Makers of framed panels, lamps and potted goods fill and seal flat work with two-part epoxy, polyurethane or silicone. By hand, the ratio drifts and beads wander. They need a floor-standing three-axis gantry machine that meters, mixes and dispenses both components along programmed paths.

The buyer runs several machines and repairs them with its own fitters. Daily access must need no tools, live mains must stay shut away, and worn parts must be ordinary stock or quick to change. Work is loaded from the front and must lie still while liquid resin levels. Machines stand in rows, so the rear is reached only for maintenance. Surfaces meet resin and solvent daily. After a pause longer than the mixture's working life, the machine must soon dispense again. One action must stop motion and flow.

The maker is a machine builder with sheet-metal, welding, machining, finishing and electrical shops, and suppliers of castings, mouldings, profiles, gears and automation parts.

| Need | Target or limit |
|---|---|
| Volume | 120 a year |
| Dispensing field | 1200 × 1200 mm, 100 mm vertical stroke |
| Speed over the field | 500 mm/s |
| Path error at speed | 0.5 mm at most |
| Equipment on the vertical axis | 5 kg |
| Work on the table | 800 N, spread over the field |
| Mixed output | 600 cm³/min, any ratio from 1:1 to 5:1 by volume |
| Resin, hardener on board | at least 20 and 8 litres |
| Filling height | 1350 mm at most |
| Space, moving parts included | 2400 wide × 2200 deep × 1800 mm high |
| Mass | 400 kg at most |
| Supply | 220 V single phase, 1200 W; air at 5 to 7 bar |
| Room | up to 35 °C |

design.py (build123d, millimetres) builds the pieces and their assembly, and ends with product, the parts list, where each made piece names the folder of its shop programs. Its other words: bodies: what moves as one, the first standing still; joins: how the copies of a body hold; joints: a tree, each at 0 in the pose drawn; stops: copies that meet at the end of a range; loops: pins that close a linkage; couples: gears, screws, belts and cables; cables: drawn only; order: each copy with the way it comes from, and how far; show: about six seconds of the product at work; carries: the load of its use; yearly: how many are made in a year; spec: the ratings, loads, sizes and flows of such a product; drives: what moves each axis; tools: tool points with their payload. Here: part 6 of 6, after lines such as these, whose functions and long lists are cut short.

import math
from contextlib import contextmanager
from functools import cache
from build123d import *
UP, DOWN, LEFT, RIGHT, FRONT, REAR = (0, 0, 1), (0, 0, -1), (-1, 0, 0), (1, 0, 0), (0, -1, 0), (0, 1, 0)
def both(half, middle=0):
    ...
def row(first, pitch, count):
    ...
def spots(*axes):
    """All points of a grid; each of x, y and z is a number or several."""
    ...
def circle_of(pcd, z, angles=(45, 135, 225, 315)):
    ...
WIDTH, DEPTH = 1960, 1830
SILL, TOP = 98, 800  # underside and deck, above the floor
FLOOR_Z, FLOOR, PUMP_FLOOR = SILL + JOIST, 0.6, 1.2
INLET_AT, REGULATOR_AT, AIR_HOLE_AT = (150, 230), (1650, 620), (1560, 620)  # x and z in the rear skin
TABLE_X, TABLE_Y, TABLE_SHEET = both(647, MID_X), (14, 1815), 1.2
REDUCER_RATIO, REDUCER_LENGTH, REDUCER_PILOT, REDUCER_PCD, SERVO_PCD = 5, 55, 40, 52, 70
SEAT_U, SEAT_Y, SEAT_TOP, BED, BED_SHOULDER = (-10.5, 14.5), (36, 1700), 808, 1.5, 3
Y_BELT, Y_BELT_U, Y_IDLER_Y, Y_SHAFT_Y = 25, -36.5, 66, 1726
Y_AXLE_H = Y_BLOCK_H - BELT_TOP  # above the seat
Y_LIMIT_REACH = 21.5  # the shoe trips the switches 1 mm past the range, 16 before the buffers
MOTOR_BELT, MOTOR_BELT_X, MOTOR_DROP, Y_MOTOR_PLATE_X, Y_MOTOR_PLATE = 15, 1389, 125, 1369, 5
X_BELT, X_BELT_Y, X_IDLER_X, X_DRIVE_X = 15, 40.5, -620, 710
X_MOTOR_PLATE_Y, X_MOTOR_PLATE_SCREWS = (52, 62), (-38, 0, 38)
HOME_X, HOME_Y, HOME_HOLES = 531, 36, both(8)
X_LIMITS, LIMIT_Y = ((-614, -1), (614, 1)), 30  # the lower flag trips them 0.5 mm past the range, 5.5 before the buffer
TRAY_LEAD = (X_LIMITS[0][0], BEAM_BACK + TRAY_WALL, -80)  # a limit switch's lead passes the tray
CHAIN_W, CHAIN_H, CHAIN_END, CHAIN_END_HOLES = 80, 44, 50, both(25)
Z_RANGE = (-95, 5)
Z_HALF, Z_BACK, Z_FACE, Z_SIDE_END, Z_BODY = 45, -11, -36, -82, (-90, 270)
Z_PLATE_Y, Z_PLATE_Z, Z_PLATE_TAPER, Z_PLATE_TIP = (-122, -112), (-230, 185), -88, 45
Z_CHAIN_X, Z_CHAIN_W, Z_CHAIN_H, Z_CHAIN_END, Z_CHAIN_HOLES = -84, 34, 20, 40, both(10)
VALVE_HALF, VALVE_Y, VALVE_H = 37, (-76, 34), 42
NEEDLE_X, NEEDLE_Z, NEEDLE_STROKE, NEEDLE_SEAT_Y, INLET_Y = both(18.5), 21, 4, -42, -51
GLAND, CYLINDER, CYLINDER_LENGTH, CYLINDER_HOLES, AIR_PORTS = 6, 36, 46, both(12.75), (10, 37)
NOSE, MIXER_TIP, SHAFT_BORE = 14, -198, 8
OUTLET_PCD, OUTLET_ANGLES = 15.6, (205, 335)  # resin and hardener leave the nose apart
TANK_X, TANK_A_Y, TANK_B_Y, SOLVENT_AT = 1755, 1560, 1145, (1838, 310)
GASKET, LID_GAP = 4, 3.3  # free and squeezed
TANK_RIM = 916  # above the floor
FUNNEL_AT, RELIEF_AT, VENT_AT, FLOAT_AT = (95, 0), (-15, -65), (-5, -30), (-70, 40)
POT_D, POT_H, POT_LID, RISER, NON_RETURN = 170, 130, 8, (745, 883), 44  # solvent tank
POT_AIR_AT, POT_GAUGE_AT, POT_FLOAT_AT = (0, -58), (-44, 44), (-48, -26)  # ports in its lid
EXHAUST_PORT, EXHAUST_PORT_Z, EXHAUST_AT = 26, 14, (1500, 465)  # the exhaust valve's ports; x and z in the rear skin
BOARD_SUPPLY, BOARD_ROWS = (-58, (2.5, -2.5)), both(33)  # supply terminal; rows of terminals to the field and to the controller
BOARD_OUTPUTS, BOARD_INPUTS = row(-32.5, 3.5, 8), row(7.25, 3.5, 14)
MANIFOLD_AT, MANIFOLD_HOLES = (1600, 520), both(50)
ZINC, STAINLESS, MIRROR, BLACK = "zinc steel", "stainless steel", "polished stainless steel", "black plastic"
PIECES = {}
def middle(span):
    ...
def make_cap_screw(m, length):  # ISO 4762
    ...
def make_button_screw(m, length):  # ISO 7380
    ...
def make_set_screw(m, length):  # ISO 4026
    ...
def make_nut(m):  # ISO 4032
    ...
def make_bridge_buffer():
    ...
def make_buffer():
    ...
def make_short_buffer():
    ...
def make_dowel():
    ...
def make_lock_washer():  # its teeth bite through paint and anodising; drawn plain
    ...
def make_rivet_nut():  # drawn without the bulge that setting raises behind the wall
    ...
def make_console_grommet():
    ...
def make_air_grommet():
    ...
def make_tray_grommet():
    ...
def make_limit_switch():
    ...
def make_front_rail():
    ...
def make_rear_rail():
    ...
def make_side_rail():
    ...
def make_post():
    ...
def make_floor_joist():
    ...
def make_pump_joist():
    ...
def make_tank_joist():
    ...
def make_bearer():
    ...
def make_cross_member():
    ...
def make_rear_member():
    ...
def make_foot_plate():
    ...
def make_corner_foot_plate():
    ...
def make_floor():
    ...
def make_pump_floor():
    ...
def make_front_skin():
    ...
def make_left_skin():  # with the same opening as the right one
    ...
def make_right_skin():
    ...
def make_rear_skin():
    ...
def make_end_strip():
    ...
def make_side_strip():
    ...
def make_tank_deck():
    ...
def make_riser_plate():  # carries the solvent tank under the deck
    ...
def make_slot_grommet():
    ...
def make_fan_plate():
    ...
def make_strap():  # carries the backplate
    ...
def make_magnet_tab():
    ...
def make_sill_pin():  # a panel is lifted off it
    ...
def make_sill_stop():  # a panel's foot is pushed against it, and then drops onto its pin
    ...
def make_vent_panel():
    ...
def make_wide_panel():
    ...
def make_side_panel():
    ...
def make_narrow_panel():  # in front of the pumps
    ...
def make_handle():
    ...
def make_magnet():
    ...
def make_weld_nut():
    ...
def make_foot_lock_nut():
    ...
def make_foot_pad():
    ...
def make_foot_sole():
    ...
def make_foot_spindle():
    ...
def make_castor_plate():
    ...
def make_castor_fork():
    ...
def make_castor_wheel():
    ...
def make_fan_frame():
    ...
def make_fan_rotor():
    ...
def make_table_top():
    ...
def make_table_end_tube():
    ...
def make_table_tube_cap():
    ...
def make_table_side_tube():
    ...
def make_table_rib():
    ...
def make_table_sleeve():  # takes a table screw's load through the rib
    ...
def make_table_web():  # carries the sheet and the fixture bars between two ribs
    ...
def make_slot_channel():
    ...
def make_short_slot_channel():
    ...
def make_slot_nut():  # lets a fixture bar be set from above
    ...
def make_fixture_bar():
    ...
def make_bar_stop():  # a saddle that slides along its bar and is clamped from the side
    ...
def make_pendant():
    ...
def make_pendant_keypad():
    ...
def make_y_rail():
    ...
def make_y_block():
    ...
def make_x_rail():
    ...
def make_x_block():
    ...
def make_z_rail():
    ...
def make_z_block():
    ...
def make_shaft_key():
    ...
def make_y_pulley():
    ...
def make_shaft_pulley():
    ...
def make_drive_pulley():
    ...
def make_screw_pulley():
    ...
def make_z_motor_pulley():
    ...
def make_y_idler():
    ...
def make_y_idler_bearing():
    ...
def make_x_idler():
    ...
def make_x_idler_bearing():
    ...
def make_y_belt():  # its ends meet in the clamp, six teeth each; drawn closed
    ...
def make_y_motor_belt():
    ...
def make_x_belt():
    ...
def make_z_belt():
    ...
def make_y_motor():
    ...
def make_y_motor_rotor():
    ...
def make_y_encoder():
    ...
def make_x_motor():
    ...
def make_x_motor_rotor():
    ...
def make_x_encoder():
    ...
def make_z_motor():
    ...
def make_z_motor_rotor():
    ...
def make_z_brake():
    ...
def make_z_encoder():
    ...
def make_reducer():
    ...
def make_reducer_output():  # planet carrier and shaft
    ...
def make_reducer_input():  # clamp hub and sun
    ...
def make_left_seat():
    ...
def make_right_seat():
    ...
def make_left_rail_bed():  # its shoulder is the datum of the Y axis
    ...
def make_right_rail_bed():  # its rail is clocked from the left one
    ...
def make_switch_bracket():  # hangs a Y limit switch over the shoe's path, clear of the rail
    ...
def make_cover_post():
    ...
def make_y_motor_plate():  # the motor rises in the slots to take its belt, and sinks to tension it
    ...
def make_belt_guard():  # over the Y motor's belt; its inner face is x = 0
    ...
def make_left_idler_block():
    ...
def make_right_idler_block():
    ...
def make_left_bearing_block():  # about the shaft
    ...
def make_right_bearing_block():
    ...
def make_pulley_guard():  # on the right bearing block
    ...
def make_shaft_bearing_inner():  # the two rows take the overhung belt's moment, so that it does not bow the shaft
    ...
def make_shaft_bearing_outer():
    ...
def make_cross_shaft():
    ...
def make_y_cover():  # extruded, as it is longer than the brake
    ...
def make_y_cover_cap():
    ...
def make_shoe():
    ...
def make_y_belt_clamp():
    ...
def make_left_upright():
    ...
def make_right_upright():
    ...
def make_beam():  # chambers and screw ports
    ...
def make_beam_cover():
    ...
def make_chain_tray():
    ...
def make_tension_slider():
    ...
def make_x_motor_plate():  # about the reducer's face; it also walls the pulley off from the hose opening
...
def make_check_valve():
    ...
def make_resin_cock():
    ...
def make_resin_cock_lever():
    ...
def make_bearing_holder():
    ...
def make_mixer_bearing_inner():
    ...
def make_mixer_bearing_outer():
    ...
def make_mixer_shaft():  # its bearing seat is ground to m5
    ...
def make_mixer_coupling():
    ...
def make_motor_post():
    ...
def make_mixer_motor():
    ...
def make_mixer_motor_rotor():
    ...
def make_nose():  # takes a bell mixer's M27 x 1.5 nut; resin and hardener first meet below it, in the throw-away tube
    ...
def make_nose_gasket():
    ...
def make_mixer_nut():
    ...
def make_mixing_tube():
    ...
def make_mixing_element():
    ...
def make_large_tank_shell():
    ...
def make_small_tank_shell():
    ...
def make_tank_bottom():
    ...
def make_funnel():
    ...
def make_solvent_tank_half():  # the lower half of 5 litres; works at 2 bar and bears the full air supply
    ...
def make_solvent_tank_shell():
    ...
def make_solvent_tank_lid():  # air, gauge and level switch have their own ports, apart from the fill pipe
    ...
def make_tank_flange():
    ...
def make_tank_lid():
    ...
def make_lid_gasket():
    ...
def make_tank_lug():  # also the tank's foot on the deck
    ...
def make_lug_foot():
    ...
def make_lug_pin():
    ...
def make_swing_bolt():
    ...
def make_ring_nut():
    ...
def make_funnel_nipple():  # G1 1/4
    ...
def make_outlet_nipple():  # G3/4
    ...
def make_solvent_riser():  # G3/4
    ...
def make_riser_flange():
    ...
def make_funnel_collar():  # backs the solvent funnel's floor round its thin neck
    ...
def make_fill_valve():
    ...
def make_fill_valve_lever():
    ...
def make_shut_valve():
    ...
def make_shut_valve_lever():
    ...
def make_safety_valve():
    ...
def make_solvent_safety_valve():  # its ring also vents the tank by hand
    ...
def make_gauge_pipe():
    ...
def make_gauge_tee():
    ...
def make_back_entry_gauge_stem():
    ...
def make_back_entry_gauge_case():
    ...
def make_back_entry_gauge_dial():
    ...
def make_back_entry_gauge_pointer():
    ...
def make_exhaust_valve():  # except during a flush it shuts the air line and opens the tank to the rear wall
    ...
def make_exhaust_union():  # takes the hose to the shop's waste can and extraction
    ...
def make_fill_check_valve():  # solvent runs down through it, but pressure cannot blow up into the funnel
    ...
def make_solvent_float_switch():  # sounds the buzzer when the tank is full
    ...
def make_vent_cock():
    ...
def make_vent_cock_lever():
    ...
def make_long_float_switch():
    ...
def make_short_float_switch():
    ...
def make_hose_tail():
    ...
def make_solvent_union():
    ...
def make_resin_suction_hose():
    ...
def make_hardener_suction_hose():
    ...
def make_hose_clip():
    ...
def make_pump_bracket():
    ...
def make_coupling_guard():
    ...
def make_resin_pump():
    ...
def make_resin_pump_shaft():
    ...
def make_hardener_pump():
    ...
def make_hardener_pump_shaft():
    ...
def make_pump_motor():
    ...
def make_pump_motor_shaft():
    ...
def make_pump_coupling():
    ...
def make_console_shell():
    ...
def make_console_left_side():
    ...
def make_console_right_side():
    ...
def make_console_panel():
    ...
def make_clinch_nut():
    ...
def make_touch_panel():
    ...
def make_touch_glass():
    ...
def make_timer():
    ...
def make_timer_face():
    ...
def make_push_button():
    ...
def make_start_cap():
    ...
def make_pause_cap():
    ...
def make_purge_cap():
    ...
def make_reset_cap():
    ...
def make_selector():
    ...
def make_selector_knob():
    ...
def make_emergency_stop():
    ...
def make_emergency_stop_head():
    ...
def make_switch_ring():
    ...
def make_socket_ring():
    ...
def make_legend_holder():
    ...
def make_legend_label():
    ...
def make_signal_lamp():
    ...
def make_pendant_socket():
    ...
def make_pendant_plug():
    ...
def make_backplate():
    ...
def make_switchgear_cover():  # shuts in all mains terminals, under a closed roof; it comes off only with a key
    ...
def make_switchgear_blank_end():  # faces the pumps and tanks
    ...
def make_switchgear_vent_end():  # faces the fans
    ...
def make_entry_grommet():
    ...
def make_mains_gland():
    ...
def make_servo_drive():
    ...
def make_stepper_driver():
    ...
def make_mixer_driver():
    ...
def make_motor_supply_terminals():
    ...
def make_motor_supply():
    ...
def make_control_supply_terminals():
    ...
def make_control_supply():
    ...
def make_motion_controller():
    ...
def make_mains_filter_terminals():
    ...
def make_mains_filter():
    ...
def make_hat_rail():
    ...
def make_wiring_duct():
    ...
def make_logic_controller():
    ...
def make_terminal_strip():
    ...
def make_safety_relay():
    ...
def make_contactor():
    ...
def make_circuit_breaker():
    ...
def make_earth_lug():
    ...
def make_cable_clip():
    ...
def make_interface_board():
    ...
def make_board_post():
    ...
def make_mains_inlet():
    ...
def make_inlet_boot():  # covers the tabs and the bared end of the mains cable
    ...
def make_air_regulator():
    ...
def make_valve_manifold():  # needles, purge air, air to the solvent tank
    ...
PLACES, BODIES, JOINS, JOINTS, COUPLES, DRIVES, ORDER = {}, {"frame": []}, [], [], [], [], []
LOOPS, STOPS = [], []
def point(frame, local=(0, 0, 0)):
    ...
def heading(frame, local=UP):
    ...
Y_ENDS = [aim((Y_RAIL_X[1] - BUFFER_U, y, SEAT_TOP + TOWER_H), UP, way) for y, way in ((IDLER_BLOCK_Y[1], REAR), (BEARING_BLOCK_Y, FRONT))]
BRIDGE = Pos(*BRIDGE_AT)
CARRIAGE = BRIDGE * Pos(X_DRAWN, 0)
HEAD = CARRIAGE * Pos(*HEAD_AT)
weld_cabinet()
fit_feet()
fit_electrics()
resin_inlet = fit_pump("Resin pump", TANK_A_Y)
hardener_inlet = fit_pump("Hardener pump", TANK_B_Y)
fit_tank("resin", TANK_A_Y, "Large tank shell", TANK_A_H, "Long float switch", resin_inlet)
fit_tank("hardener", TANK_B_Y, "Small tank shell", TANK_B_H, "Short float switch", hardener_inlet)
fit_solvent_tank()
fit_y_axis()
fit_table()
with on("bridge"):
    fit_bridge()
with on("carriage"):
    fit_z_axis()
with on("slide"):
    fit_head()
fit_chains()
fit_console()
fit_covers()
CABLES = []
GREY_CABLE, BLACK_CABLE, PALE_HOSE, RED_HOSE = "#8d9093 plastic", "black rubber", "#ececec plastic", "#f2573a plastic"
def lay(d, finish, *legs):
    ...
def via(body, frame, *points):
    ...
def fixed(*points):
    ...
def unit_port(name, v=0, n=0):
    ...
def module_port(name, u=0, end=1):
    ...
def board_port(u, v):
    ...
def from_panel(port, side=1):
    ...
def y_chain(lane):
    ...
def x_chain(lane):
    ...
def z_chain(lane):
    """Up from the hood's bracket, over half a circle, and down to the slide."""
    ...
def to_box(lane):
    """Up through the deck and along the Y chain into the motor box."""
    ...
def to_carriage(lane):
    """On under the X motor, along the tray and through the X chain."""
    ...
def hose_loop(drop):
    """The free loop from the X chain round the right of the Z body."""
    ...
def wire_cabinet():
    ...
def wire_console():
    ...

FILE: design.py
def wire_axes():
    y_motor = Pos(Y_MOTOR_PLATE_X - REDUCER_LENGTH, Y_SHAFT_Y, SEAT_TOP + Y_AXLE_H - MOTOR_DROP) * Rot(-45, 0, 0)
    x_motor = BRIDGE * Pos(X_DRIVE_X, X_MOTOR_PLATE_Y[1] + REDUCER_LENGTH)
    bay, sensors = fixed((1470, 460, 470)), board_port(BOARD_INPUTS[4], BOARD_ROWS[0])
    for v, (y_plug, x_plug, z_plug), lane in ((-60, (61, 41, 175), 0), (-30, (82, 61, 109), 8)):  # power, then encoder
        lay(7, BLACK_CABLE, from_panel(unit_port("Servo drive", v, 0)), bay, fixed((1400, 1600, 560)),
            via("frame", y_motor, (-y_plug, 55, -70), (-y_plug, 58, -15), (-y_plug, 38, 0)))
        lay(7, BLACK_CABLE, from_panel(unit_port("Servo drive", v, 1)), bay, to_box(22 + lane),
            via("bridge", x_motor, (75, x_plug, 10), (40, x_plug, 56), (8, x_plug, 56), (0, x_plug, 38)))
        lay(7, BLACK_CABLE, from_panel(unit_port("Servo drive", v, 2)), bay, to_carriage(22 + lane),
            via("carriage", CARRIAGE, (-2, 100, 170), (-2 - lane, 92, 105), (-2 - lane, 66, 96), (0, 62, max(z_plug - 15, 106)), (0, 52, z_plug)))
    lay(5, BLACK_CABLE, from_panel(board_port(BOARD_OUTPUTS[7], BOARD_ROWS[0])), bay, to_carriage(16),
        via("carriage", CARRIAGE, (-5, 105, 170), (-17, 92, 105), (-17, 66, 96), (-7, 62, 130), (-4, 52, 144)))  # brake
    for at in Y_ENDS:  # up between the bearer and the table, and along the end block's face, below the shoe's path
        (x, y, z), s, gap = point(at), heading(at, RIGHT)[1], TABLE_X[1] + 2
        climb = [(gap - 10, TOP - 90), (gap - 1, TOP - 50), (gap, TOP - 4), (gap + 1, TOP + 14), (gap + 7, TOP + 28), (x - 14, TOP + 31),
                 (x - 10, TOP + 40), (x - 10, z - 12), (x - 6, z - 5)]
        lay(3, BLACK_CABLE, from_panel(sensors), bay, fixed(*[(u, y + s * 3, h) for u, h in climb], (x, y + s * (Y_LIMIT_REACH - 14), z - 4)))
    for x, y, z in ((HOME_X, HOME_Y + 9, 74), *((x, LIMIT_Y + 4, -74) for x, _ in X_LIMITS)):
        behind = z if z > 0 else TRAY_LEAD[2]
        lay(4, BLACK_CABLE, from_panel(sensors), bay, to_box(-30),
            via("bridge", BRIDGE, (720, 160, -50), (655, 120, -50), (x + 20, 104, 22), (x, 108, 0.9 * behind), (x, 99, behind),
                (x, 86, behind), (x, y, z)))
    lane = middle(Z_LEAD_GROOVE)
    in_groove = [(lane, Z_RIB - 1, 198), *spots(lane, Z_FACE - 1.6, row(185, -40, 5))]
    for (z, _), run, beside in zip(Z_LIMITS, (in_groove, []), (lane, Z_LEAD_LIP)):
        lay(3, BLACK_CABLE, from_panel(sensors), bay, to_carriage(12),
            via("carriage", CARRIAGE, (-6, 100, 160), (-2, 88, 108), (2, 70, 102), (26, 60, 112), (33, 20, 150), (27, 2, 238), (18, -12, 246), (18, -37, 246), (27, -43, 240),
                (27, -43, 218), (14, -42, 211), *run, (beside, -42, z + 6), (4, -44, z)))


def lay_hoses():
    manifold = Pos(*MANIFOLD_AT, FLOOR_Z + PUMP_FLOOR)
    bay = fixed((1470, 460, 470))

    def from_valve(x, y):
        return via("frame", manifold, (x, y, 64), (x, y + 10, 160))

    def down_to(x, y, z):
        return via("slide", HEAD, (x, y, z + 55), (x, y, z))

    lay(6, GREY_CABLE, from_panel(board_port(BOARD_OUTPUTS[2], BOARD_ROWS[0])), via("frame", manifold, (-60, 90, 140), (0, 48, 58)))
    lay(8, "blue plastic", fixed((REGULATOR_AT[0] - 38, DEPTH + 21, REGULATOR_AT[1]), (1575, DEPTH + 24, 620), (AIR_HOLE_AT[0], DEPTH, AIR_HOLE_AT[1]),
                                 (1555, 1760, 600), (1470, 1300, 330)), via("frame", manifold, (-90, 20, 30), (-40, 0, 16)))
    lid, (x, z) = Pos(*SOLVENT_AT, RISER[0] + POT_LID), EXHAUST_AT
    exhaust = lid * Pos(*POT_AIR_AT, EXHAUST_PORT_Z)
    lay(6, "blue plastic", from_valve(26, 12), fixed((1690, 300, 400), (1790, 165, 640)), via("frame", exhaust, (0, -70, -12), (0, -EXHAUST_PORT, 0)))
    lay(8, PALE_HOSE, via("frame", exhaust, (-EXHAUST_PORT, 0, 0), (-70, 0, -4)),  # vapour and overflow fall all the way to the outside
        fixed((1690, 290, 700), (1570, 600, 600), (x, 1300, z + 50), (x, DEPTH - 80, z + 2), (x, DEPTH - 14, z)))
    lay(4, GREY_CABLE, from_panel(module_port("Logic controller", 30)), bay,
        via("frame", lid * Pos(*POT_FLOAT_AT), (-120, 20, -30), (-50, 0, 24), (-12, 0, 26), (0, 0, 10)))
    ends = [via("slide", CARRIAGE, *RIGHT_WRAP) + via("slide", HEAD, (-35, -66, 172)) + down_to(-VALVE_HALF - 46, INLET_Y, NEEDLE_Z + 22),
            via("slide", HEAD, (126, 10, 236), (76, -42, 185)) + down_to(VALVE_HALF + 18, INLET_Y, NEEDLE_Z + 22)]
    for n, y in enumerate((TANK_A_Y, TANK_B_Y)):
        lay(10, PALE_HOSE, fixed((TANK_X, y + 54, 197), (TANK_X - 15, y + 54, 270), (1560, y - 40, 360)), to_carriage(-26 + 11 * n), hose_loop(8 * n), ends[n])
        lay(8, BLACK_CABLE, from_panel(unit_port("Stepper driver", -35, n)), fixed((1470, 460, 420), (1480, y - 120, 290), (1520, y - 10, 235), (1520, y, 203)))
        lay(4, GREY_CABLE, from_panel(board_port(BOARD_INPUTS[11], BOARD_ROWS[0])), bay,
            fixed((1530, 950, 700), (1534, 965, 795), (1560, 985, 806), (1575, y + 30, 806), (1588, y + 66, 850), (1598, y + 62, 935),
                  (1670, y + 44, 946), (TANK_X + FLOAT_AT[0], y + FLOAT_AT[1], TANK_RIM + LID_GAP + 10)))
    for k, x in enumerate(NEEDLE_X):
        for port, colour, side in zip(AIR_PORTS, (PALE_HOSE, RED_HOSE), both(7 + 14 * k)):
            y = VALVE_Y[0] - GLAND - port
            lay(6, colour, from_valve(-26, side), to_carriage(-6 + 6 * k), hose_loop(9 + 3 * k),
                via("slide", HEAD, (112 + x / 2, y + 92, 243 - x / 4), (72 + x / 2, y + 32, 214 - x / 2), (22 + x, y + 4, 155)), down_to(x, y, NEEDLE_Z + 35))
    lay(6, PALE_HOSE, from_valve(0, 12), to_carriage(6), hose_loop(12), via("slide", HEAD, (120, 25, 228), (72, 2, 175)), down_to(VALVE_HALF + 22, 0, NEEDLE_Z + 30))
    solvent = fixed((*SOLVENT_AT, 385), (*SOLVENT_AT, 330), (1790, 390, 285), (1600, 750, 430))
    lay(6, PALE_HOSE, solvent, to_carriage(10), LEFT_WRAP, via("slide", HEAD, (-VALVE_HALF - 22, 0, NEEDLE_Z + 30)))
    lay(7, BLACK_CABLE, from_panel(unit_port("Mixer driver", -28)), bay, to_carriage(-32), hose_loop(6),
        via("slide", HEAD, (135, 5, 236), (80, -2, 212), (50, 0, 170), (28, 0, 160)))


RIGHT_WRAP = [(125, -150, 220), (73, -200, 211), (30, -230, 175)]
LEFT_WRAP = (via("carriage", CARRIAGE, (18, 118, 262), (70, 76, 312), (40, 70, 331), (-40, 62, 327), (-74, -24, 297), (-76, -131, 250))
             + via("slide", CARRIAGE, (-76, -187, 173), (-72, -180, 75)))
wire_cabinet()
wire_console()
wire_axes()
lay_hoses()
for lane in both((CHAIN_W - CHAIN_H) / 2) + (0,):  # each chain is drawn as a band, without its links
    lay(CHAIN_H, BLACK, y_chain(lane))
    lay(CHAIN_H, BLACK, x_chain(lane))
for lane in both((Z_CHAIN_W - Z_CHAIN_H) / 2):
    lay(Z_CHAIN_H, BLACK, z_chain(lane))
lay(16, PALE_HOSE, LEFT_WRAP)  # spiral wraps, drawn smooth
lay(17, PALE_HOSE, hose_loop(0), via("slide", CARRIAGE, *RIGHT_WRAP))


def dispensing(x, y, turn):
    """One side of a bead, with pumps and mixer running."""
    return {"move": {"x": x, "y": y, "mixer": -1440 * turn, "resin pump": 360 * turn, "hardener pump": 240 * turn}, "seconds": 1.4, "steady": True}


def needles(lift):
    return {"move": {"resin needle": lift, "hardener needle": lift}, "seconds": 0.2}


if __name__ == "__main__":
    assembly = Compound(children=[
        *[at * make_front_rail() for at in PLACES["Front rail"]],  # Front rail
        *[at * make_side_rail() for at in PLACES["Side rail"]],  # Side rail
        *[at * make_rear_rail() for at in PLACES["Rear rail"]],  # Rear rail
        *[at * make_floor_joist() for at in PLACES["Floor joist"]],  # Floor joist
        *[at * make_pump_joist() for at in PLACES["Pump joist"]],  # Pump joist
        *[at * make_foot_plate() for at in PLACES["Foot plate"]],  # Foot plate
        *[at * make_weld_nut() for at in PLACES["Weld nut"]],  # Weld nut
        *[at * make_corner_foot_plate() for at in PLACES["Corner foot plate"]],  # Corner foot plate
        *[at * make_floor() for at in PLACES["Floor"]],  # Floor
        *[at * make_pump_floor() for at in PLACES["Pump floor"]],  # Pump floor
        *[at * make_post() for at in PLACES["Post"]],  # Post
        *[at * make_rear_member() for at in PLACES["Rear member"]],  # Rear member
        *[at * make_bearer() for at in PLACES["Bearer"]],  # Bearer
        *[at * make_cross_member() for at in PLACES["Cross member"]],  # Cross member
        *[at * make_left_seat() for at in PLACES["Left seat"]],  # Left seat
        *[at * make_right_seat() for at in PLACES["Right seat"]],  # Right seat
        *[at * make_tank_joist() for at in PLACES["Tank joist"]],  # Tank joist
        *[at * make_strap() for at in PLACES["Strap"]],  # Strap
        *[at * make_fan_plate() for at in PLACES["Fan plate"]],  # Fan plate
        *[at * make_y_motor_plate() for at in PLACES["Y motor plate"]],  # Y motor plate
        *[at * make_riser_plate() for at in PLACES["Riser plate"]],  # Riser plate
        *[at * make_sill_pin() for at in PLACES["Sill pin"]],  # Sill pin
        *[at * make_sill_stop() for at in PLACES["Sill stop"]],  # Sill stop
        *[at * make_magnet_tab() for at in PLACES["Magnet tab"]],  # Magnet tab
        *[at * make_front_skin() for at in PLACES["Front skin"]],  # Front skin
        *[at * make_left_skin() for at in PLACES["Left skin"]],  # Left skin
        *[at * make_right_skin() for at in PLACES["Right skin"]],  # Right skin
        *[at * make_rear_skin() for at in PLACES["Rear skin"]],  # Rear skin
        *[at * make_end_strip() for at in PLACES["End strip"]],  # End strip
        *[at * make_side_strip() for at in PLACES["Side strip"]],  # Side strip
        *[at * make_tank_deck() for at in PLACES["Tank deck"]],  # Tank deck
        *[at * make_cover_post() for at in PLACES["Cover post"]],  # Cover post
        *[at * make_rivet_nut() for at in PLACES["Rivet nut"]],  # Rivet nut
        *[at * make_foot_lock_nut() for at in PLACES["Foot lock nut"]],  # Foot lock nut
        *[at * make_foot_spindle() for at in PLACES["Foot spindle"]],  # Foot spindle
        *[at * make_foot_pad() for at in PLACES["Foot pad"]],  # Foot pad
        *[at * make_foot_sole() for at in PLACES["Foot sole"]],  # Foot sole
        *[at * make_castor_plate() for at in PLACES["Castor plate"]],  # Castor plate
        *[at * make_castor_fork() for at in PLACES["Castor fork"]],  # Castor fork
        *[at * make_castor_wheel() for at in PLACES["Castor wheel"]],  # Castor wheel
        *[at * make_cap_screw(6, 10) for at in PLACES["Cap screw M6x10"]],  # Cap screw M6x10
        *[at * make_fan_frame() for at in PLACES["Fan frame"]],  # Fan frame
        *[at * make_fan_rotor() for at in PLACES["Fan rotor"]],  # Fan rotor
        *[at * make_button_screw(4, 35) for at in PLACES["Button screw M4x35"]],  # Button screw M4x35
        *[at * make_nut(4) for at in PLACES["Nut M4"]],  # Nut M4
        *[at * make_backplate() for at in PLACES["Backplate"]],  # Backplate
        *[at * make_servo_drive() for at in PLACES["Servo drive"]],  # Servo drive
        *[at * make_button_screw(4, 6) for at in PLACES["Button screw M4x6"]],  # Button screw M4x6
        *[at * make_stepper_driver() for at in PLACES["Stepper driver"]],  # Stepper driver
        *[at * make_mixer_driver() for at in PLACES["Mixer driver"]],  # Mixer driver
        *[at * make_motor_supply() for at in PLACES["Motor supply"]],  # Motor supply
        *[at * make_motor_supply_terminals() for at in PLACES["Motor supply terminals"]],  # Motor supply terminals
        *[at * make_control_supply() for at in PLACES["Control supply"]],  # Control supply
        *[at * make_control_supply_terminals() for at in PLACES["Control supply terminals"]],  # Control supply terminals
        *[at * make_motion_controller() for at in PLACES["Motion controller"]],  # Motion controller
        *[at * make_mains_filter() for at in PLACES["Mains filter"]],  # Mains filter
        *[at * make_mains_filter_terminals() for at in PLACES["Mains filter terminals"]],  # Mains filter terminals
        *[at * make_hat_rail() for at in PLACES["Hat rail"]],  # Hat rail
        *[at * make_wiring_duct() for at in PLACES["Wiring duct"]],  # Wiring duct
        *[at * make_lock_washer() for at in PLACES["Lock washer"]],  # Lock washer
        *[at * make_earth_lug() for at in PLACES["Earth lug"]],  # Earth lug
        *[at * make_button_screw(4, 8) for at in PLACES["Button screw M4x8"]],  # Button screw M4x8
        *[at * make_entry_grommet() for at in PLACES["Entry grommet"]],  # Entry grommet
        *[at * make_mains_gland() for at in PLACES["Mains gland"]],  # Mains gland
        *[at * make_logic_controller() for at in PLACES["Logic controller"]],  # Logic controller
        *[at * make_terminal_strip() for at in PLACES["Terminal strip"]],  # Terminal strip
        *[at * make_safety_relay() for at in PLACES["Safety relay"]],  # Safety relay
        *[at * make_contactor() for at in PLACES["Contactor"]],  # Contactor
        *[at * make_circuit_breaker() for at in PLACES["Circuit breaker"]],  # Circuit breaker
        *[at * make_board_post() for at in PLACES["Board post"]],  # Board post
        *[at * make_interface_board() for at in PLACES["Interface board"]],  # Interface board
        *[at * make_button_screw(3, 6) for at in PLACES["Button screw M3x6"]],  # Button screw M3x6
        *[at * make_button_screw(6, 10) for at in PLACES["Button screw M6x10"]],  # Button screw M6x10
        *[at * make_mains_inlet() for at in PLACES["Mains inlet"]],  # Mains inlet
        *[at * make_button_screw(3, 10) for at in PLACES["Button screw M3x10"]],  # Button screw M3x10
        *[at * make_nut(3) for at in PLACES["Nut M3"]],  # Nut M3
        *[at * make_inlet_boot() for at in PLACES["Inlet boot"]],  # Inlet boot
        *[at * make_cable_clip() for at in PLACES["Cable clip"]],  # Cable clip
        *[at * make_air_regulator() for at in PLACES["Air regulator"]],  # Air regulator
        *[at * make_air_grommet() for at in PLACES["Air grommet"]],  # Air grommet
        *[at * make_valve_manifold() for at in PLACES["Valve manifold"]],  # Valve manifold
        *[at * make_cap_screw(4, 16) for at in PLACES["Cap screw M4x16"]],  # Cap screw M4x16
        *[at * make_pump_bracket() for at in PLACES["Pump bracket"]],  # Pump bracket
        *[at * make_pump_motor() for at in PLACES["Pump motor"]],  # Pump motor
        *[at * make_pump_motor_shaft() for at in PLACES["Pump motor shaft"]],  # Pump motor shaft
        *[at * make_cap_screw(5, 12) for at in PLACES["Cap screw M5x12"]],  # Cap screw M5x12
        *[at * make_pump_coupling() for at in PLACES["Pump coupling"]],  # Pump coupling
        *[at * make_resin_pump() for at in PLACES["Resin pump"]],  # Resin pump
        *[at * make_resin_pump_shaft() for at in PLACES["Resin pump shaft"]],  # Resin pump shaft
        *[at * make_set_screw(5, 12) for at in PLACES["Set screw M5x12 with thread lock"]],  # Set screw M5x12 with thread lock
        *[at * make_hose_tail() for at in PLACES["Hose tail"]],  # Hose tail
        *[at * make_resin_elbow() for at in PLACES["Resin elbow"]],  # Resin elbow
        *[at * make_coupling_guard() for at in PLACES["Coupling guard"]],  # Coupling guard
        *[at * make_cap_screw(6, 16) for at in PLACES["Cap screw M6x16"]],  # Cap screw M6x16
        *[at * make_nut(6) for at in PLACES["Nut M6"]],  # Nut M6
        *[at * make_hardener_pump() for at in PLACES["Hardener pump"]],  # Hardener pump
        *[at * make_hardener_pump_shaft() for at in PLACES["Hardener pump shaft"]],  # Hardener pump shaft
        *[at * make_resin_suction_hose() for at in PLACES["Resin suction hose"]],  # Resin suction hose
        *[at * make_hose_clip() for at in PLACES["Hose clip"]],  # Hose clip
        *[at * make_large_tank_shell() for at in PLACES["Large tank shell"]],  # Large tank shell
        *[at * make_tank_bottom() for at in PLACES["Tank bottom"]],  # Tank bottom
        *[at * make_outlet_nipple() for at in PLACES["Outlet nipple"]],  # Outlet nipple
        *[at * make_tank_flange() for at in PLACES["Tank flange"]],  # Tank flange
        *[at * make_tank_lug() for at in PLACES["Tank lug"]],  # Tank lug
        *[at * make_lug_foot() for at in PLACES["Lug foot"]],  # Lug foot
        *[at * make_swing_bolt() for at in PLACES["Swing bolt"]],  # Swing bolt
        *[at * make_lug_pin() for at in PLACES["Lug pin"]],  # Lug pin
        *[at * make_shut_valve() for at in PLACES["Shut valve"]],  # Shut valve
        *[at * make_shut_valve_lever() for at in PLACES["Shut valve lever"]],  # Shut valve lever
        *[at * make_lid_gasket() for at in PLACES["Lid gasket"]],  # Lid gasket
        *[at * make_tank_lid() for at in PLACES["Tank lid"]],  # Tank lid
        *[at * make_funnel_nipple() for at in PLACES["Funnel nipple"]],  # Funnel nipple
        *[at * make_long_float_switch() for at in PLACES["Long float switch"]],  # Long float switch
        *[at * make_safety_valve() for at in PLACES["Safety valve"]],  # Safety valve
        *[at * make_vent_cock() for at in PLACES["Vent cock"]],  # Vent cock
        *[at * make_vent_cock_lever() for at in PLACES["Vent cock lever"]],  # Vent cock lever
        *[at * make_ring_nut() for at in PLACES["Ring nut"]],  # Ring nut
        *[at * make_fill_valve() for at in PLACES["Fill valve"]],  # Fill valve
        *[at * make_fill_valve_lever() for at in PLACES["Fill valve lever"]],  # Fill valve lever
        *[at * make_funnel() for at in PLACES["Funnel"]],  # Funnel
        *[at * make_hardener_suction_hose() for at in PLACES["Hardener suction hose"]],  # Hardener suction hose
        *[at * make_small_tank_shell() for at in PLACES["Small tank shell"]],  # Small tank shell
        *[at * make_short_float_switch() for at in PLACES["Short float switch"]],  # Short float switch
        *[at * make_solvent_tank_half() for at in PLACES["Solvent tank half"]],  # Solvent tank half
        *[at * make_solvent_tank_shell() for at in PLACES["Solvent tank shell"]],  # Solvent tank shell
        *[at * make_solvent_tank_lid() for at in PLACES["Solvent tank lid"]],  # Solvent tank lid
        *[at * make_solvent_riser() for at in PLACES["Solvent riser"]],  # Solvent riser
        *[at * make_riser_flange() for at in PLACES["Riser flange"]],  # Riser flange
        *[at * make_exhaust_valve() for at in PLACES["Exhaust valve"]],  # Exhaust valve
        *[at * make_solvent_float_switch() for at in PLACES["Solvent float switch"]],  # Solvent float switch
        *[at * make_button_screw(5, 12) for at in PLACES["Button screw M5x12"]],  # Button screw M5x12
        *[at * make_solvent_union() for at in PLACES["Solvent union"]],  # Solvent union
        *[at * make_gauge_pipe() for at in PLACES["Gauge pipe"]],  # Gauge pipe
        *[at * make_gauge_tee() for at in PLACES["Gauge tee"]],  # Gauge tee
        *[at * make_back_entry_gauge_stem() for at in PLACES["Back entry gauge stem"]],  # Back entry gauge stem
        *[at * make_back_entry_gauge_case() for at in PLACES["Back entry gauge case"]],  # Back entry gauge case
        *[at * make_back_entry_gauge_dial() for at in PLACES["Back entry gauge dial"]],  # Back entry gauge dial
        *[at * make_back_entry_gauge_pointer() for at in PLACES["Back entry gauge pointer"]],  # Back entry gauge pointer
        *[at * make_solvent_safety_valve() for at in PLACES["Solvent safety valve"]],  # Solvent safety valve
        *[at * make_exhaust_union() for at in PLACES["Exhaust union"]],  # Exhaust union
        *[at * make_socket_ring() for at in PLACES["Socket ring"]],  # Socket ring
        *[at * make_fill_check_valve() for at in PLACES["Fill check valve"]],  # Fill check valve
        *[at * make_funnel_collar() for at in PLACES["Funnel collar"]],  # Funnel collar
        *[at * make_left_rail_bed() for at in PLACES["Left rail bed"]],  # Left rail bed
        *[at * make_right_rail_bed() for at in PLACES["Right rail bed"]],  # Right rail bed
        *[at * make_y_rail() for at in PLACES["Y rail"]],  # Y rail
        *[at * make_cap_screw(5, 16) for at in PLACES["Cap screw M5x16"]],  # Cap screw M5x16
        *[at * make_y_block() for at in PLACES["Y block"]],  # Y block
        *[at * make_reducer() for at in PLACES["Reducer"]],  # Reducer
        *[at * make_reducer_output() for at in PLACES["Reducer output"]],  # Reducer output
        *[at * make_reducer_input() for at in PLACES["Reducer input"]],  # Reducer input
        *[at * make_y_motor() for at in PLACES["Y motor"]],  # Y motor
        *[at * make_y_motor_rotor() for at in PLACES["Y motor rotor"]],  # Y motor rotor
        *[at * make_y_encoder() for at in PLACES["Y encoder"]],  # Y encoder
        *[at * make_drive_pulley() for at in PLACES["Drive pulley"]],  # Drive pulley
        *[at * make_set_screw(4, 5) for at in PLACES["Set screw M4x5 with thread lock"]],  # Set screw M4x5 with thread lock
        *[at * make_cross_shaft() for at in PLACES["Cross shaft"]],  # Cross shaft
        *[at * make_shaft_key() for at in PLACES["Shaft key"]],  # Shaft key
        *[at * make_shaft_pulley() for at in PLACES["Shaft pulley"]],  # Shaft pulley
        *[at * make_y_motor_belt() for at in PLACES["Y motor belt"]],  # Y motor belt
        *[at * make_left_bearing_block() for at in PLACES["Left bearing block"]],  # Left bearing block
        *[at * make_shaft_bearing_inner() for at in PLACES["Shaft bearing inner"]],  # Shaft bearing inner
        *[at * make_shaft_bearing_outer() for at in PLACES["Shaft bearing outer"]],  # Shaft bearing outer
        *[at * make_y_pulley() for at in PLACES["Y pulley"]],  # Y pulley
        *[at * make_right_bearing_block() for at in PLACES["Right bearing block"]],  # Right bearing block
        *[at * make_motor_post() for at in PLACES["Motor post"]],  # Motor post
        *[at * make_belt_guard() for at in PLACES["Belt guard"]],  # Belt guard
        *[at * make_cap_screw(6, 30) for at in PLACES["Cap screw M6x30"]],  # Cap screw M6x30
        *[at * make_left_idler_block() for at in PLACES["Left idler block"]],  # Left idler block
        *[at * make_cap_screw(5, 20) for at in PLACES["Cap screw M5x20"]],  # Cap screw M5x20
        *[at * make_cap_screw(5, 30) for at in PLACES["Cap screw M5x30"]],  # Cap screw M5x30
        *[at * make_y_idler() for at in PLACES["Y idler"]],  # Y idler
        *[at * make_y_idler_bearing() for at in PLACES["Y idler bearing"]],  # Y idler bearing
        *[at * make_cap_screw(6, 35) for at in PLACES["Cap screw M6x35"]],  # Cap screw M6x35
        *[at * make_y_belt() for at in PLACES["Y belt"]],  # Y belt
        *[at * make_bridge_buffer() for at in PLACES["Bridge buffer"]],  # Bridge buffer
        *[at * make_right_idler_block() for at in PLACES["Right idler block"]],  # Right idler block
        *[at * make_switch_bracket() for at in PLACES["Switch bracket"]],  # Switch bracket
        *[at * make_limit_switch() for at in PLACES["Limit switch"]],  # Limit switch
        *[at * make_cap_screw(3, 8) for at in PLACES["Cap screw M3x8"]],  # Cap screw M3x8
        *[at * make_pulley_guard() for at in PLACES["Pulley guard"]],  # Pulley guard
        *[at * make_table_top() for at in PLACES["Table top"]],  # Table top
        *[at * make_table_end_tube() for at in PLACES["Table end tube"]],  # Table end tube
        *[at * make_table_tube_cap() for at in PLACES["Table tube cap"]],  # Table tube cap
        *[at * make_table_side_tube() for at in PLACES["Table side tube"]],  # Table side tube
        *[at * make_table_rib() for at in PLACES["Table rib"]],  # Table rib
        *[at * make_table_sleeve() for at in PLACES["Table sleeve"]],  # Table sleeve
        *[at * make_slot_channel() for at in PLACES["Slot channel"]],  # Slot channel
        *[at * make_table_web() for at in PLACES["Table web"]],  # Table web
        *[at * make_short_slot_channel() for at in PLACES["Short slot channel"]],  # Short slot channel

        *[at * make_button_screw(6, 50) for at in PLACES["Button screw M6x50"]],  # Button screw M6x50
        *[at * make_slot_nut() for at in PLACES["Slot nut"]],  # Slot nut
        *[at * make_fixture_bar() for at in PLACES["Fixture bar"]],  # Fixture bar
        *[at * make_button_screw(5, 40) for at in PLACES["Button screw M5x40"]],  # Button screw M5x40
        *[at * make_bar_stop() for at in PLACES["Bar stop"]],  # Bar stop
        *[at * make_set_screw(5, 10) for at in PLACES["Set screw M5x10"]],  # Set screw M5x10
        *[at * make_right_upright() for at in PLACES["Right upright"]],  # Right upright
        *[at * make_x_motor_plate() for at in PLACES["X motor plate"]],  # X motor plate
        *[at * make_beam() for at in PLACES["Beam"]],  # Beam
        *[at * make_cap_screw(6, 25) for at in PLACES["Cap screw M6x25"]],  # Cap screw M6x25
        *[at * make_x_rail() for at in PLACES["X rail"]],  # X rail
        *[at * make_tension_slider() for at in PLACES["Tension slider"]],  # Tension slider
        *[at * make_x_idler() for at in PLACES["X idler"]],  # X idler
        *[at * make_x_idler_bearing() for at in PLACES["X idler bearing"]],  # X idler bearing
        *[at * make_x_motor() for at in PLACES["X motor"]],  # X motor
        *[at * make_x_motor_rotor() for at in PLACES["X motor rotor"]],  # X motor rotor
        *[at * make_x_encoder() for at in PLACES["X encoder"]],  # X encoder
        *[at * make_x_belt() for at in PLACES["X belt"]],  # X belt
        *[at * make_x_belt_clamp() for at in PLACES["X belt clamp"]],  # X belt clamp
        *[at * make_belt_cap() for at in PLACES["Belt cap"]],  # Belt cap
        *[at * make_cap_screw(4, 12) for at in PLACES["Cap screw M4x12"]],  # Cap screw M4x12
        *[at * make_x_block() for at in PLACES["X block"]],  # X block
        *[at * make_left_upright() for at in PLACES["Left upright"]],  # Left upright
        *[at * make_cap_screw(5, 25) for at in PLACES["Cap screw M5x25"]],  # Cap screw M5x25
        *[at * make_shoe() for at in PLACES["Shoe"]],  # Shoe
        *[at * make_dowel() for at in PLACES["Dowel"]],  # Dowel
        *[at * make_cap_screw(6, 20) for at in PLACES["Cap screw M6x20"]],  # Cap screw M6x20
        *[at * make_short_buffer() for at in PLACES["Short buffer"]],  # Short buffer
        *[at * make_y_belt_clamp() for at in PLACES["Y belt clamp"]],  # Y belt clamp
        *[at * make_chain_tray() for at in PLACES["Chain tray"]],  # Chain tray
        *[at * make_tray_grommet() for at in PLACES["Tray grommet"]],  # Tray grommet
        *[at * make_button_screw(4, 10) for at in PLACES["Button screw M4x10 with thread lock"]],  # Button screw M4x10 with thread lock
        *[at * make_home_switch() for at in PLACES["Home switch"]],  # Home switch
        *[at * make_button_screw(3, 10) for at in PLACES["Button screw M3x10 with thread lock"]],  # Button screw M3x10 with thread lock
        *[at * make_button_screw(4, 8) for at in PLACES["Button screw M4x8 with thread lock"]],  # Button screw M4x8 with thread lock
        *[at * make_x_carriage() for at in PLACES["X carriage"]],  # X carriage
        *[at * make_switch_flag() for at in PLACES["Switch flag"]],  # Switch flag
        *[at * make_button_screw(3, 8) for at in PLACES["Button screw M3x8 with thread lock"]],  # Button screw M3x8 with thread lock
        *[at * make_beam_cover() for at in PLACES["Beam cover"]],  # Beam cover
        *[at * make_box_floor() for at in PLACES["Box floor"]],  # Box floor
        *[at * make_box_shell() for at in PLACES["Box shell"]],  # Box shell
        *[at * make_box_front() for at in PLACES["Box front"]],  # Box front
        *[at * make_box_back() for at in PLACES["Box back"]],  # Box back
        *[at * make_button_screw(4, 6) for at in PLACES["Button screw M4x6 with thread lock"]],  # Button screw M4x6 with thread lock
        *[at * make_z_body() for at in PLACES["Z body"]],  # Z body
        *[at * make_cap_screw(3, 10) for at in PLACES["Cap screw M3x10"]],  # Cap screw M3x10
        *[at * make_z_rail() for at in PLACES["Z rail"]],  # Z rail
        *[at * make_z_block() for at in PLACES["Z block"]],  # Z block
        *[at * make_z_carriage() for at in PLACES["Z carriage"]],  # Z carriage
        *[at * make_cap_screw(3, 35) for at in PLACES["Cap screw M3x35"]],  # Cap screw M3x35
        *[at * make_ball_screw() for at in PLACES["Ball screw"]],  # Ball screw
        *[at * make_ball_nut() for at in PLACES["Ball nut"]],  # Ball nut
        *[at * make_z_drive_plate() for at in PLACES["Z drive plate"]],  # Z drive plate
        *[at * make_z_motor() for at in PLACES["Z motor"]],  # Z motor
        *[at * make_z_motor_rotor() for at in PLACES["Z motor rotor"]],  # Z motor rotor
        *[at * make_z_brake() for at in PLACES["Z brake"]],  # Z brake
        *[at * make_z_encoder() for at in PLACES["Z encoder"]],  # Z encoder
        *[at * make_cap_screw(4, 20) for at in PLACES["Cap screw M4x20"]],  # Cap screw M4x20
        *[at * make_upper_stop_post() for at in PLACES["Upper stop post"]],  # Upper stop post
        *[at * make_buffer() for at in PLACES["Buffer"]],  # Buffer
        *[at * make_thrust_bearing_inner() for at in PLACES["Thrust bearing inner"]],  # Thrust bearing inner
        *[at * make_thrust_bearing_outer() for at in PLACES["Thrust bearing outer"]],  # Thrust bearing outer
        *[at * make_bearing_retainer() for at in PLACES["Bearing retainer"]],  # Bearing retainer
        *[at * make_lock_nut() for at in PLACES["Lock nut"]],  # Lock nut
        *[at * make_screw_pulley() for at in PLACES["Screw pulley"]],  # Screw pulley
        *[at * make_set_screw(3, 6) for at in PLACES["Set screw M3x6 with thread lock"]],  # Set screw M3x6 with thread lock
        *[at * make_tail_bearing_inner() for at in PLACES["Tail bearing inner"]],  # Tail bearing inner
        *[at * make_tail_bearing_outer() for at in PLACES["Tail bearing outer"]],  # Tail bearing outer
        *[at * make_z_bottom_plate() for at in PLACES["Z bottom plate"]],  # Z bottom plate
        *[at * make_lower_stop_post() for at in PLACES["Lower stop post"]],  # Lower stop post
        *[at * make_z_motor_pulley() for at in PLACES["Z motor pulley"]],  # Z motor pulley
        *[at * make_z_belt() for at in PLACES["Z belt"]],  # Z belt
        *[at * make_z_top_plate() for at in PLACES["Z top plate"]],  # Z top plate
        *[at * make_z_cover() for at in PLACES["Z cover"]],  # Z cover
        *[at * make_z_hood() for at in PLACES["Z hood"]],  # Z hood
        *[at * make_chain_bracket() for at in PLACES["Chain bracket"]],  # Chain bracket
        *[at * make_lead_hook() for at in PLACES["Lead hook"]],  # Lead hook
        *[at * make_button_screw(3, 6) for at in PLACES["Button screw M3x6 with thread lock"]],  # Button screw M3x6 with thread lock
        *[at * make_z_plate() for at in PLACES["Z plate"]],  # Z plate
        *[at * make_z_chain_plate() for at in PLACES["Z chain plate"]],  # Z chain plate
        *[at * make_cap_screw(4, 8) for at in PLACES["Cap screw M4x8"]],  # Cap screw M4x8
        *[at * make_valve_body() for at in PLACES["Valve body"]],  # Valve body
        *[at * make_nose_gasket() for at in PLACES["Nose gasket"]],  # Nose gasket
        *[at * make_nose() for at in PLACES["Nose"]],  # Nose
        *[at * make_needle_seat() for at in PLACES["Needle seat"]],  # Needle seat
        *[at * make_mixer_seal() for at in PLACES["Mixer seal"]],  # Mixer seal
        *[at * make_seal_bush() for at in PLACES["Seal bush"]],  # Seal bush
        *[at * make_mixer_shaft() for at in PLACES["Mixer shaft"]],  # Mixer shaft
        *[at * make_mixer_bearing_inner() for at in PLACES["Mixer bearing inner"]],  # Mixer bearing inner
        *[at * make_mixer_bearing_outer() for at in PLACES["Mixer bearing outer"]],  # Mixer bearing outer
        *[at * make_bearing_holder() for at in PLACES["Bearing holder"]],  # Bearing holder
        *[at * make_cap_screw(4, 30) for at in PLACES["Cap screw M4x30"]],  # Cap screw M4x30
        *[at * make_mixer_coupling() for at in PLACES["Mixer coupling"]],  # Mixer coupling
        *[at * make_mixer_motor() for at in PLACES["Mixer motor"]],  # Mixer motor
        *[at * make_mixer_motor_rotor() for at in PLACES["Mixer motor rotor"]],  # Mixer motor rotor
        *[at * make_set_screw(4, 6) for at in PLACES["Set screw M4x6 with thread lock"]],  # Set screw M4x6 with thread lock
        *[at * make_rod_seal() for at in PLACES["Rod seal"]],  # Rod seal
        *[at * make_gland_plate() for at in PLACES["Gland plate"]],  # Gland plate
        *[at * make_needle_cylinder() for at in PLACES["Needle cylinder"]],  # Needle cylinder
        *[at * make_needle_piston() for at in PLACES["Needle piston"]],  # Needle piston
        *[at * make_adjuster_ring() for at in PLACES["Adjuster ring"]],  # Adjuster ring
        *[at * make_needle() for at in PLACES["Needle"]],  # Needle
        *[at * make_air_fitting() for at in PLACES["Air fitting"]],  # Air fitting
        *[at * make_cap_screw(4, 60) for at in PLACES["Cap screw M4x60"]],  # Cap screw M4x60
        *[at * make_check_valve() for at in PLACES["Check valve"]],  # Check valve
        *[at * make_resin_cock() for at in PLACES["Resin cock"]],  # Resin cock
        *[at * make_resin_cock_lever() for at in PLACES["Resin cock lever"]],  # Resin cock lever
        *[at * make_head_plate() for at in PLACES["Head plate"]],  # Head plate
        *[at * make_mixing_tube() for at in PLACES["Mixing tube"]],  # Mixing tube
        *[at * make_mixing_element() for at in PLACES["Mixing element"]],  # Mixing element
        *[at * make_mixer_nut() for at in PLACES["Mixer nut"]],  # Mixer nut
        *[at * make_slot_grommet() for at in PLACES["Slot grommet"]],  # Slot grommet
        *[at * make_chain_end() for at in PLACES["Chain end"]],  # Chain end
        *[at * make_button_screw(5, 8) for at in PLACES["Button screw M5x8"]],  # Button screw M5x8
        *[at * make_button_screw(5, 10) for at in PLACES["Button screw M5x10 with thread lock"]],  # Button screw M5x10 with thread lock
        *[at * make_button_screw(5, 8) for at in PLACES["Button screw M5x8 with thread lock"]],  # Button screw M5x8 with thread lock
        *[at * make_z_chain_end() for at in PLACES["Z chain end"]],  # Z chain end
        *[at * make_console_shell() for at in PLACES["Console shell"]],  # Console shell
        *[at * make_clinch_nut() for at in PLACES["Clinch nut"]],  # Clinch nut
        *[at * make_console_left_side() for at in PLACES["Console left side"]],  # Console left side
        *[at * make_console_right_side() for at in PLACES["Console right side"]],  # Console right side
        *[at * make_nut(5) for at in PLACES["Nut M5"]],  # Nut M5
        *[at * make_console_grommet() for at in PLACES["Console grommet"]],  # Console grommet
        *[at * make_legend_holder() for at in PLACES["Legend holder"]],  # Legend holder
        *[at * make_legend_label() for at in PLACES["Legend label"]],  # Legend label
        *[at * make_selector() for at in PLACES["Selector"]],  # Selector
        *[at * make_selector_knob() for at in PLACES["Selector knob"]],  # Selector knob
        *[at * make_switch_ring() for at in PLACES["Switch ring"]],  # Switch ring
        *[at * make_emergency_stop() for at in PLACES["Emergency stop"]],  # Emergency stop
        *[at * make_emergency_stop_head() for at in PLACES["Emergency stop head"]],  # Emergency stop head
        *[at * make_push_button() for at in PLACES["Push button"]],  # Push button
        *[at * make_purge_cap() for at in PLACES["Purge cap"]],  # Purge cap
        *[at * make_reset_cap() for at in PLACES["Reset cap"]],  # Reset cap
        *[at * make_pendant_socket() for at in PLACES["Pendant socket"]],  # Pendant socket
        *[at * make_console_panel() for at in PLACES["Console panel"]],  # Console panel
        *[at * make_touch_panel() for at in PLACES["Touch panel"]],  # Touch panel
        *[at * make_touch_glass() for at in PLACES["Touch glass"]],  # Touch glass
        *[at * make_timer() for at in PLACES["Timer"]],  # Timer
        *[at * make_timer_face() for at in PLACES["Timer face"]],  # Timer face
        *[at * make_start_cap() for at in PLACES["Start cap"]],  # Start cap
        *[at * make_pause_cap() for at in PLACES["Pause cap"]],  # Pause cap
        *[at * make_signal_lamp() for at in PLACES["Signal lamp"]],  # Signal lamp
        *[at * make_cap_screw(3, 6) for at in PLACES["Cap screw M3x6"]],  # Cap screw M3x6
        *[at * make_pendant_plug() for at in PLACES["Pendant plug"]],  # Pendant plug
        *[at * make_pendant() for at in PLACES["Pendant"]],  # Pendant
        *[at * make_pendant_keypad() for at in PLACES["Pendant keypad"]],  # Pendant keypad
        *[at * make_magnet() for at in PLACES["Magnet"]],  # Magnet
        *[at * make_handle() for at in PLACES["Handle"]],  # Handle
        *[at * make_switchgear_cover() for at in PLACES["Switchgear cover"]],  # Switchgear cover
        *[at * make_switchgear_vent_end() for at in PLACES["Switchgear vent end"]],  # Switchgear vent end
        *[at * make_switchgear_blank_end() for at in PLACES["Switchgear blank end"]],  # Switchgear blank end
        *[at * make_y_cover() for at in PLACES["Y cover"]],  # Y cover
        *[at * make_y_cover_cap() for at in PLACES["Y cover cap"]],  # Y cover cap
        *[at * make_button_screw(4, 10) for at in PLACES["Button screw M4x10"]],  # Button screw M4x10
        *[at * make_vent_panel() for at in PLACES["Vent panel"]],  # Vent panel
        *[at * make_wide_panel() for at in PLACES["Wide panel"]],  # Wide panel
        *[at * make_narrow_panel() for at in PLACES["Narrow panel"]],  # Narrow panel
        *[at * make_side_panel() for at in PLACES["Side panel"]],  # Side panel
    ])

product = {
    "name": "Three-axis gantry dispensing robot for two-part resin",
    "yearly": 120,

    "pieces": PIECES,
    "bodies": BODIES,
    "joins": JOINS,
    "joints": JOINTS,
    "loops": LOOPS,
    "stops": STOPS,
    "couples": COUPLES,
    "drives": DRIVES,
    "tools": [{"on": "Z plate-1", "at": point(CARRIAGE, (0, Z_PLATE_Y[0], Z_PLATE_Z[0])), "payload_kg": 5}],
    # 220 V, 10 A: fused inlet > filter > breaker > 24 V supply, and > contactor > three servo drives and the 48 V supply.
    #   Servo drives 1, 2, 3 (8.5 A peak) > Y, X and Z motors, each by a power and an encoder cable.
    #   Earth: inlet > rear skin > backplate > bridge and carriage; each lead has its own lug and screw at each end.
    #   All mains terminals lie under the switchgear's screwed cover or in the inlet's boot.
    # 48 V, 7.3 A: two stepper drivers > pump motors with their encoders; mixer driver > mixer motor.
    # 24 V, 6.3 A: terminal strip > logic and motion controllers, fans, and > safety relay > interface board.
    #   Interface board > three solenoids and the Z brake; < limit, home and float switches.
    #   The limit switches also go on to their servo drive's overtravel inputs, which brake at peak torque within 1 ms.
    #   Logic controller <> touch panel, timer, selector, buttons, lamp and the solvent's float switch; motion controller <> pendant.
    #   Emergency stop and reset > safety relay. At once it drops the interface board: the needles shut, the Z brake closes,
    #   and the dead limit switches make the drives brake. Its delayed contacts drop the contactor 0.1 s later.
    # Air, 5 bar: regulator > manifold > needle cylinders, purge inlet, and at 2 bar > quick exhaust valve > solvent tank >
    #   solvent inlet of the head. The tank is under pressure only during a flush; otherwise it is open to the union in the rear skin.
    # Resin and hardener: vented tank > outlet valve > gear pump > hose > needle > its own outlet in the nose > mixer.
    # A cable of several cores is drawn as one line, ending at its unit's terminal strip
    "cables": CABLES,
    "order": ORDER,
    "show": [
        {"move": {"x": 150, "y": -220}, "seconds": 0.8}, {"move": {"z": Z_RANGE[0]}, "seconds": 0.6}, needles(NEEDLE_STROKE),
        dispensing(-500, -220, 1), dispensing(-500, 420, 2), dispensing(150, 420, 3), dispensing(150, -220, 4),
        needles(0), {"move": {"x": 0, "y": 0, "z": 0}, "seconds": 0.9},
    ],
    "carries": [{"on": ["Table top-1"], "newtons": 800}],
    "spec": {
        "grams": 290000,
        "volts": 220,
        "watts": 1200,
        "loads": [{"in": "Solvent tank half-1", "bar": 7}],
        "flows": [{"of": f"epoxy {part}", "bar": 10, "in": point(HEAD, (side * (VALVE_HALF - 11), INLET_Y, NEEDLE_Z)), "out": point(HEAD, outlet),
                   "open": {f"{part} needle": NEEDLE_STROKE}, "shut": {f"{part} needle": 0}, "bore": 1}
                  for part, side, outlet in zip(("resin", "hardener"), (-1, 1), circle_of(OUTLET_PCD, 2 - NOSE, OUTLET_ANGLES))],
    },
}
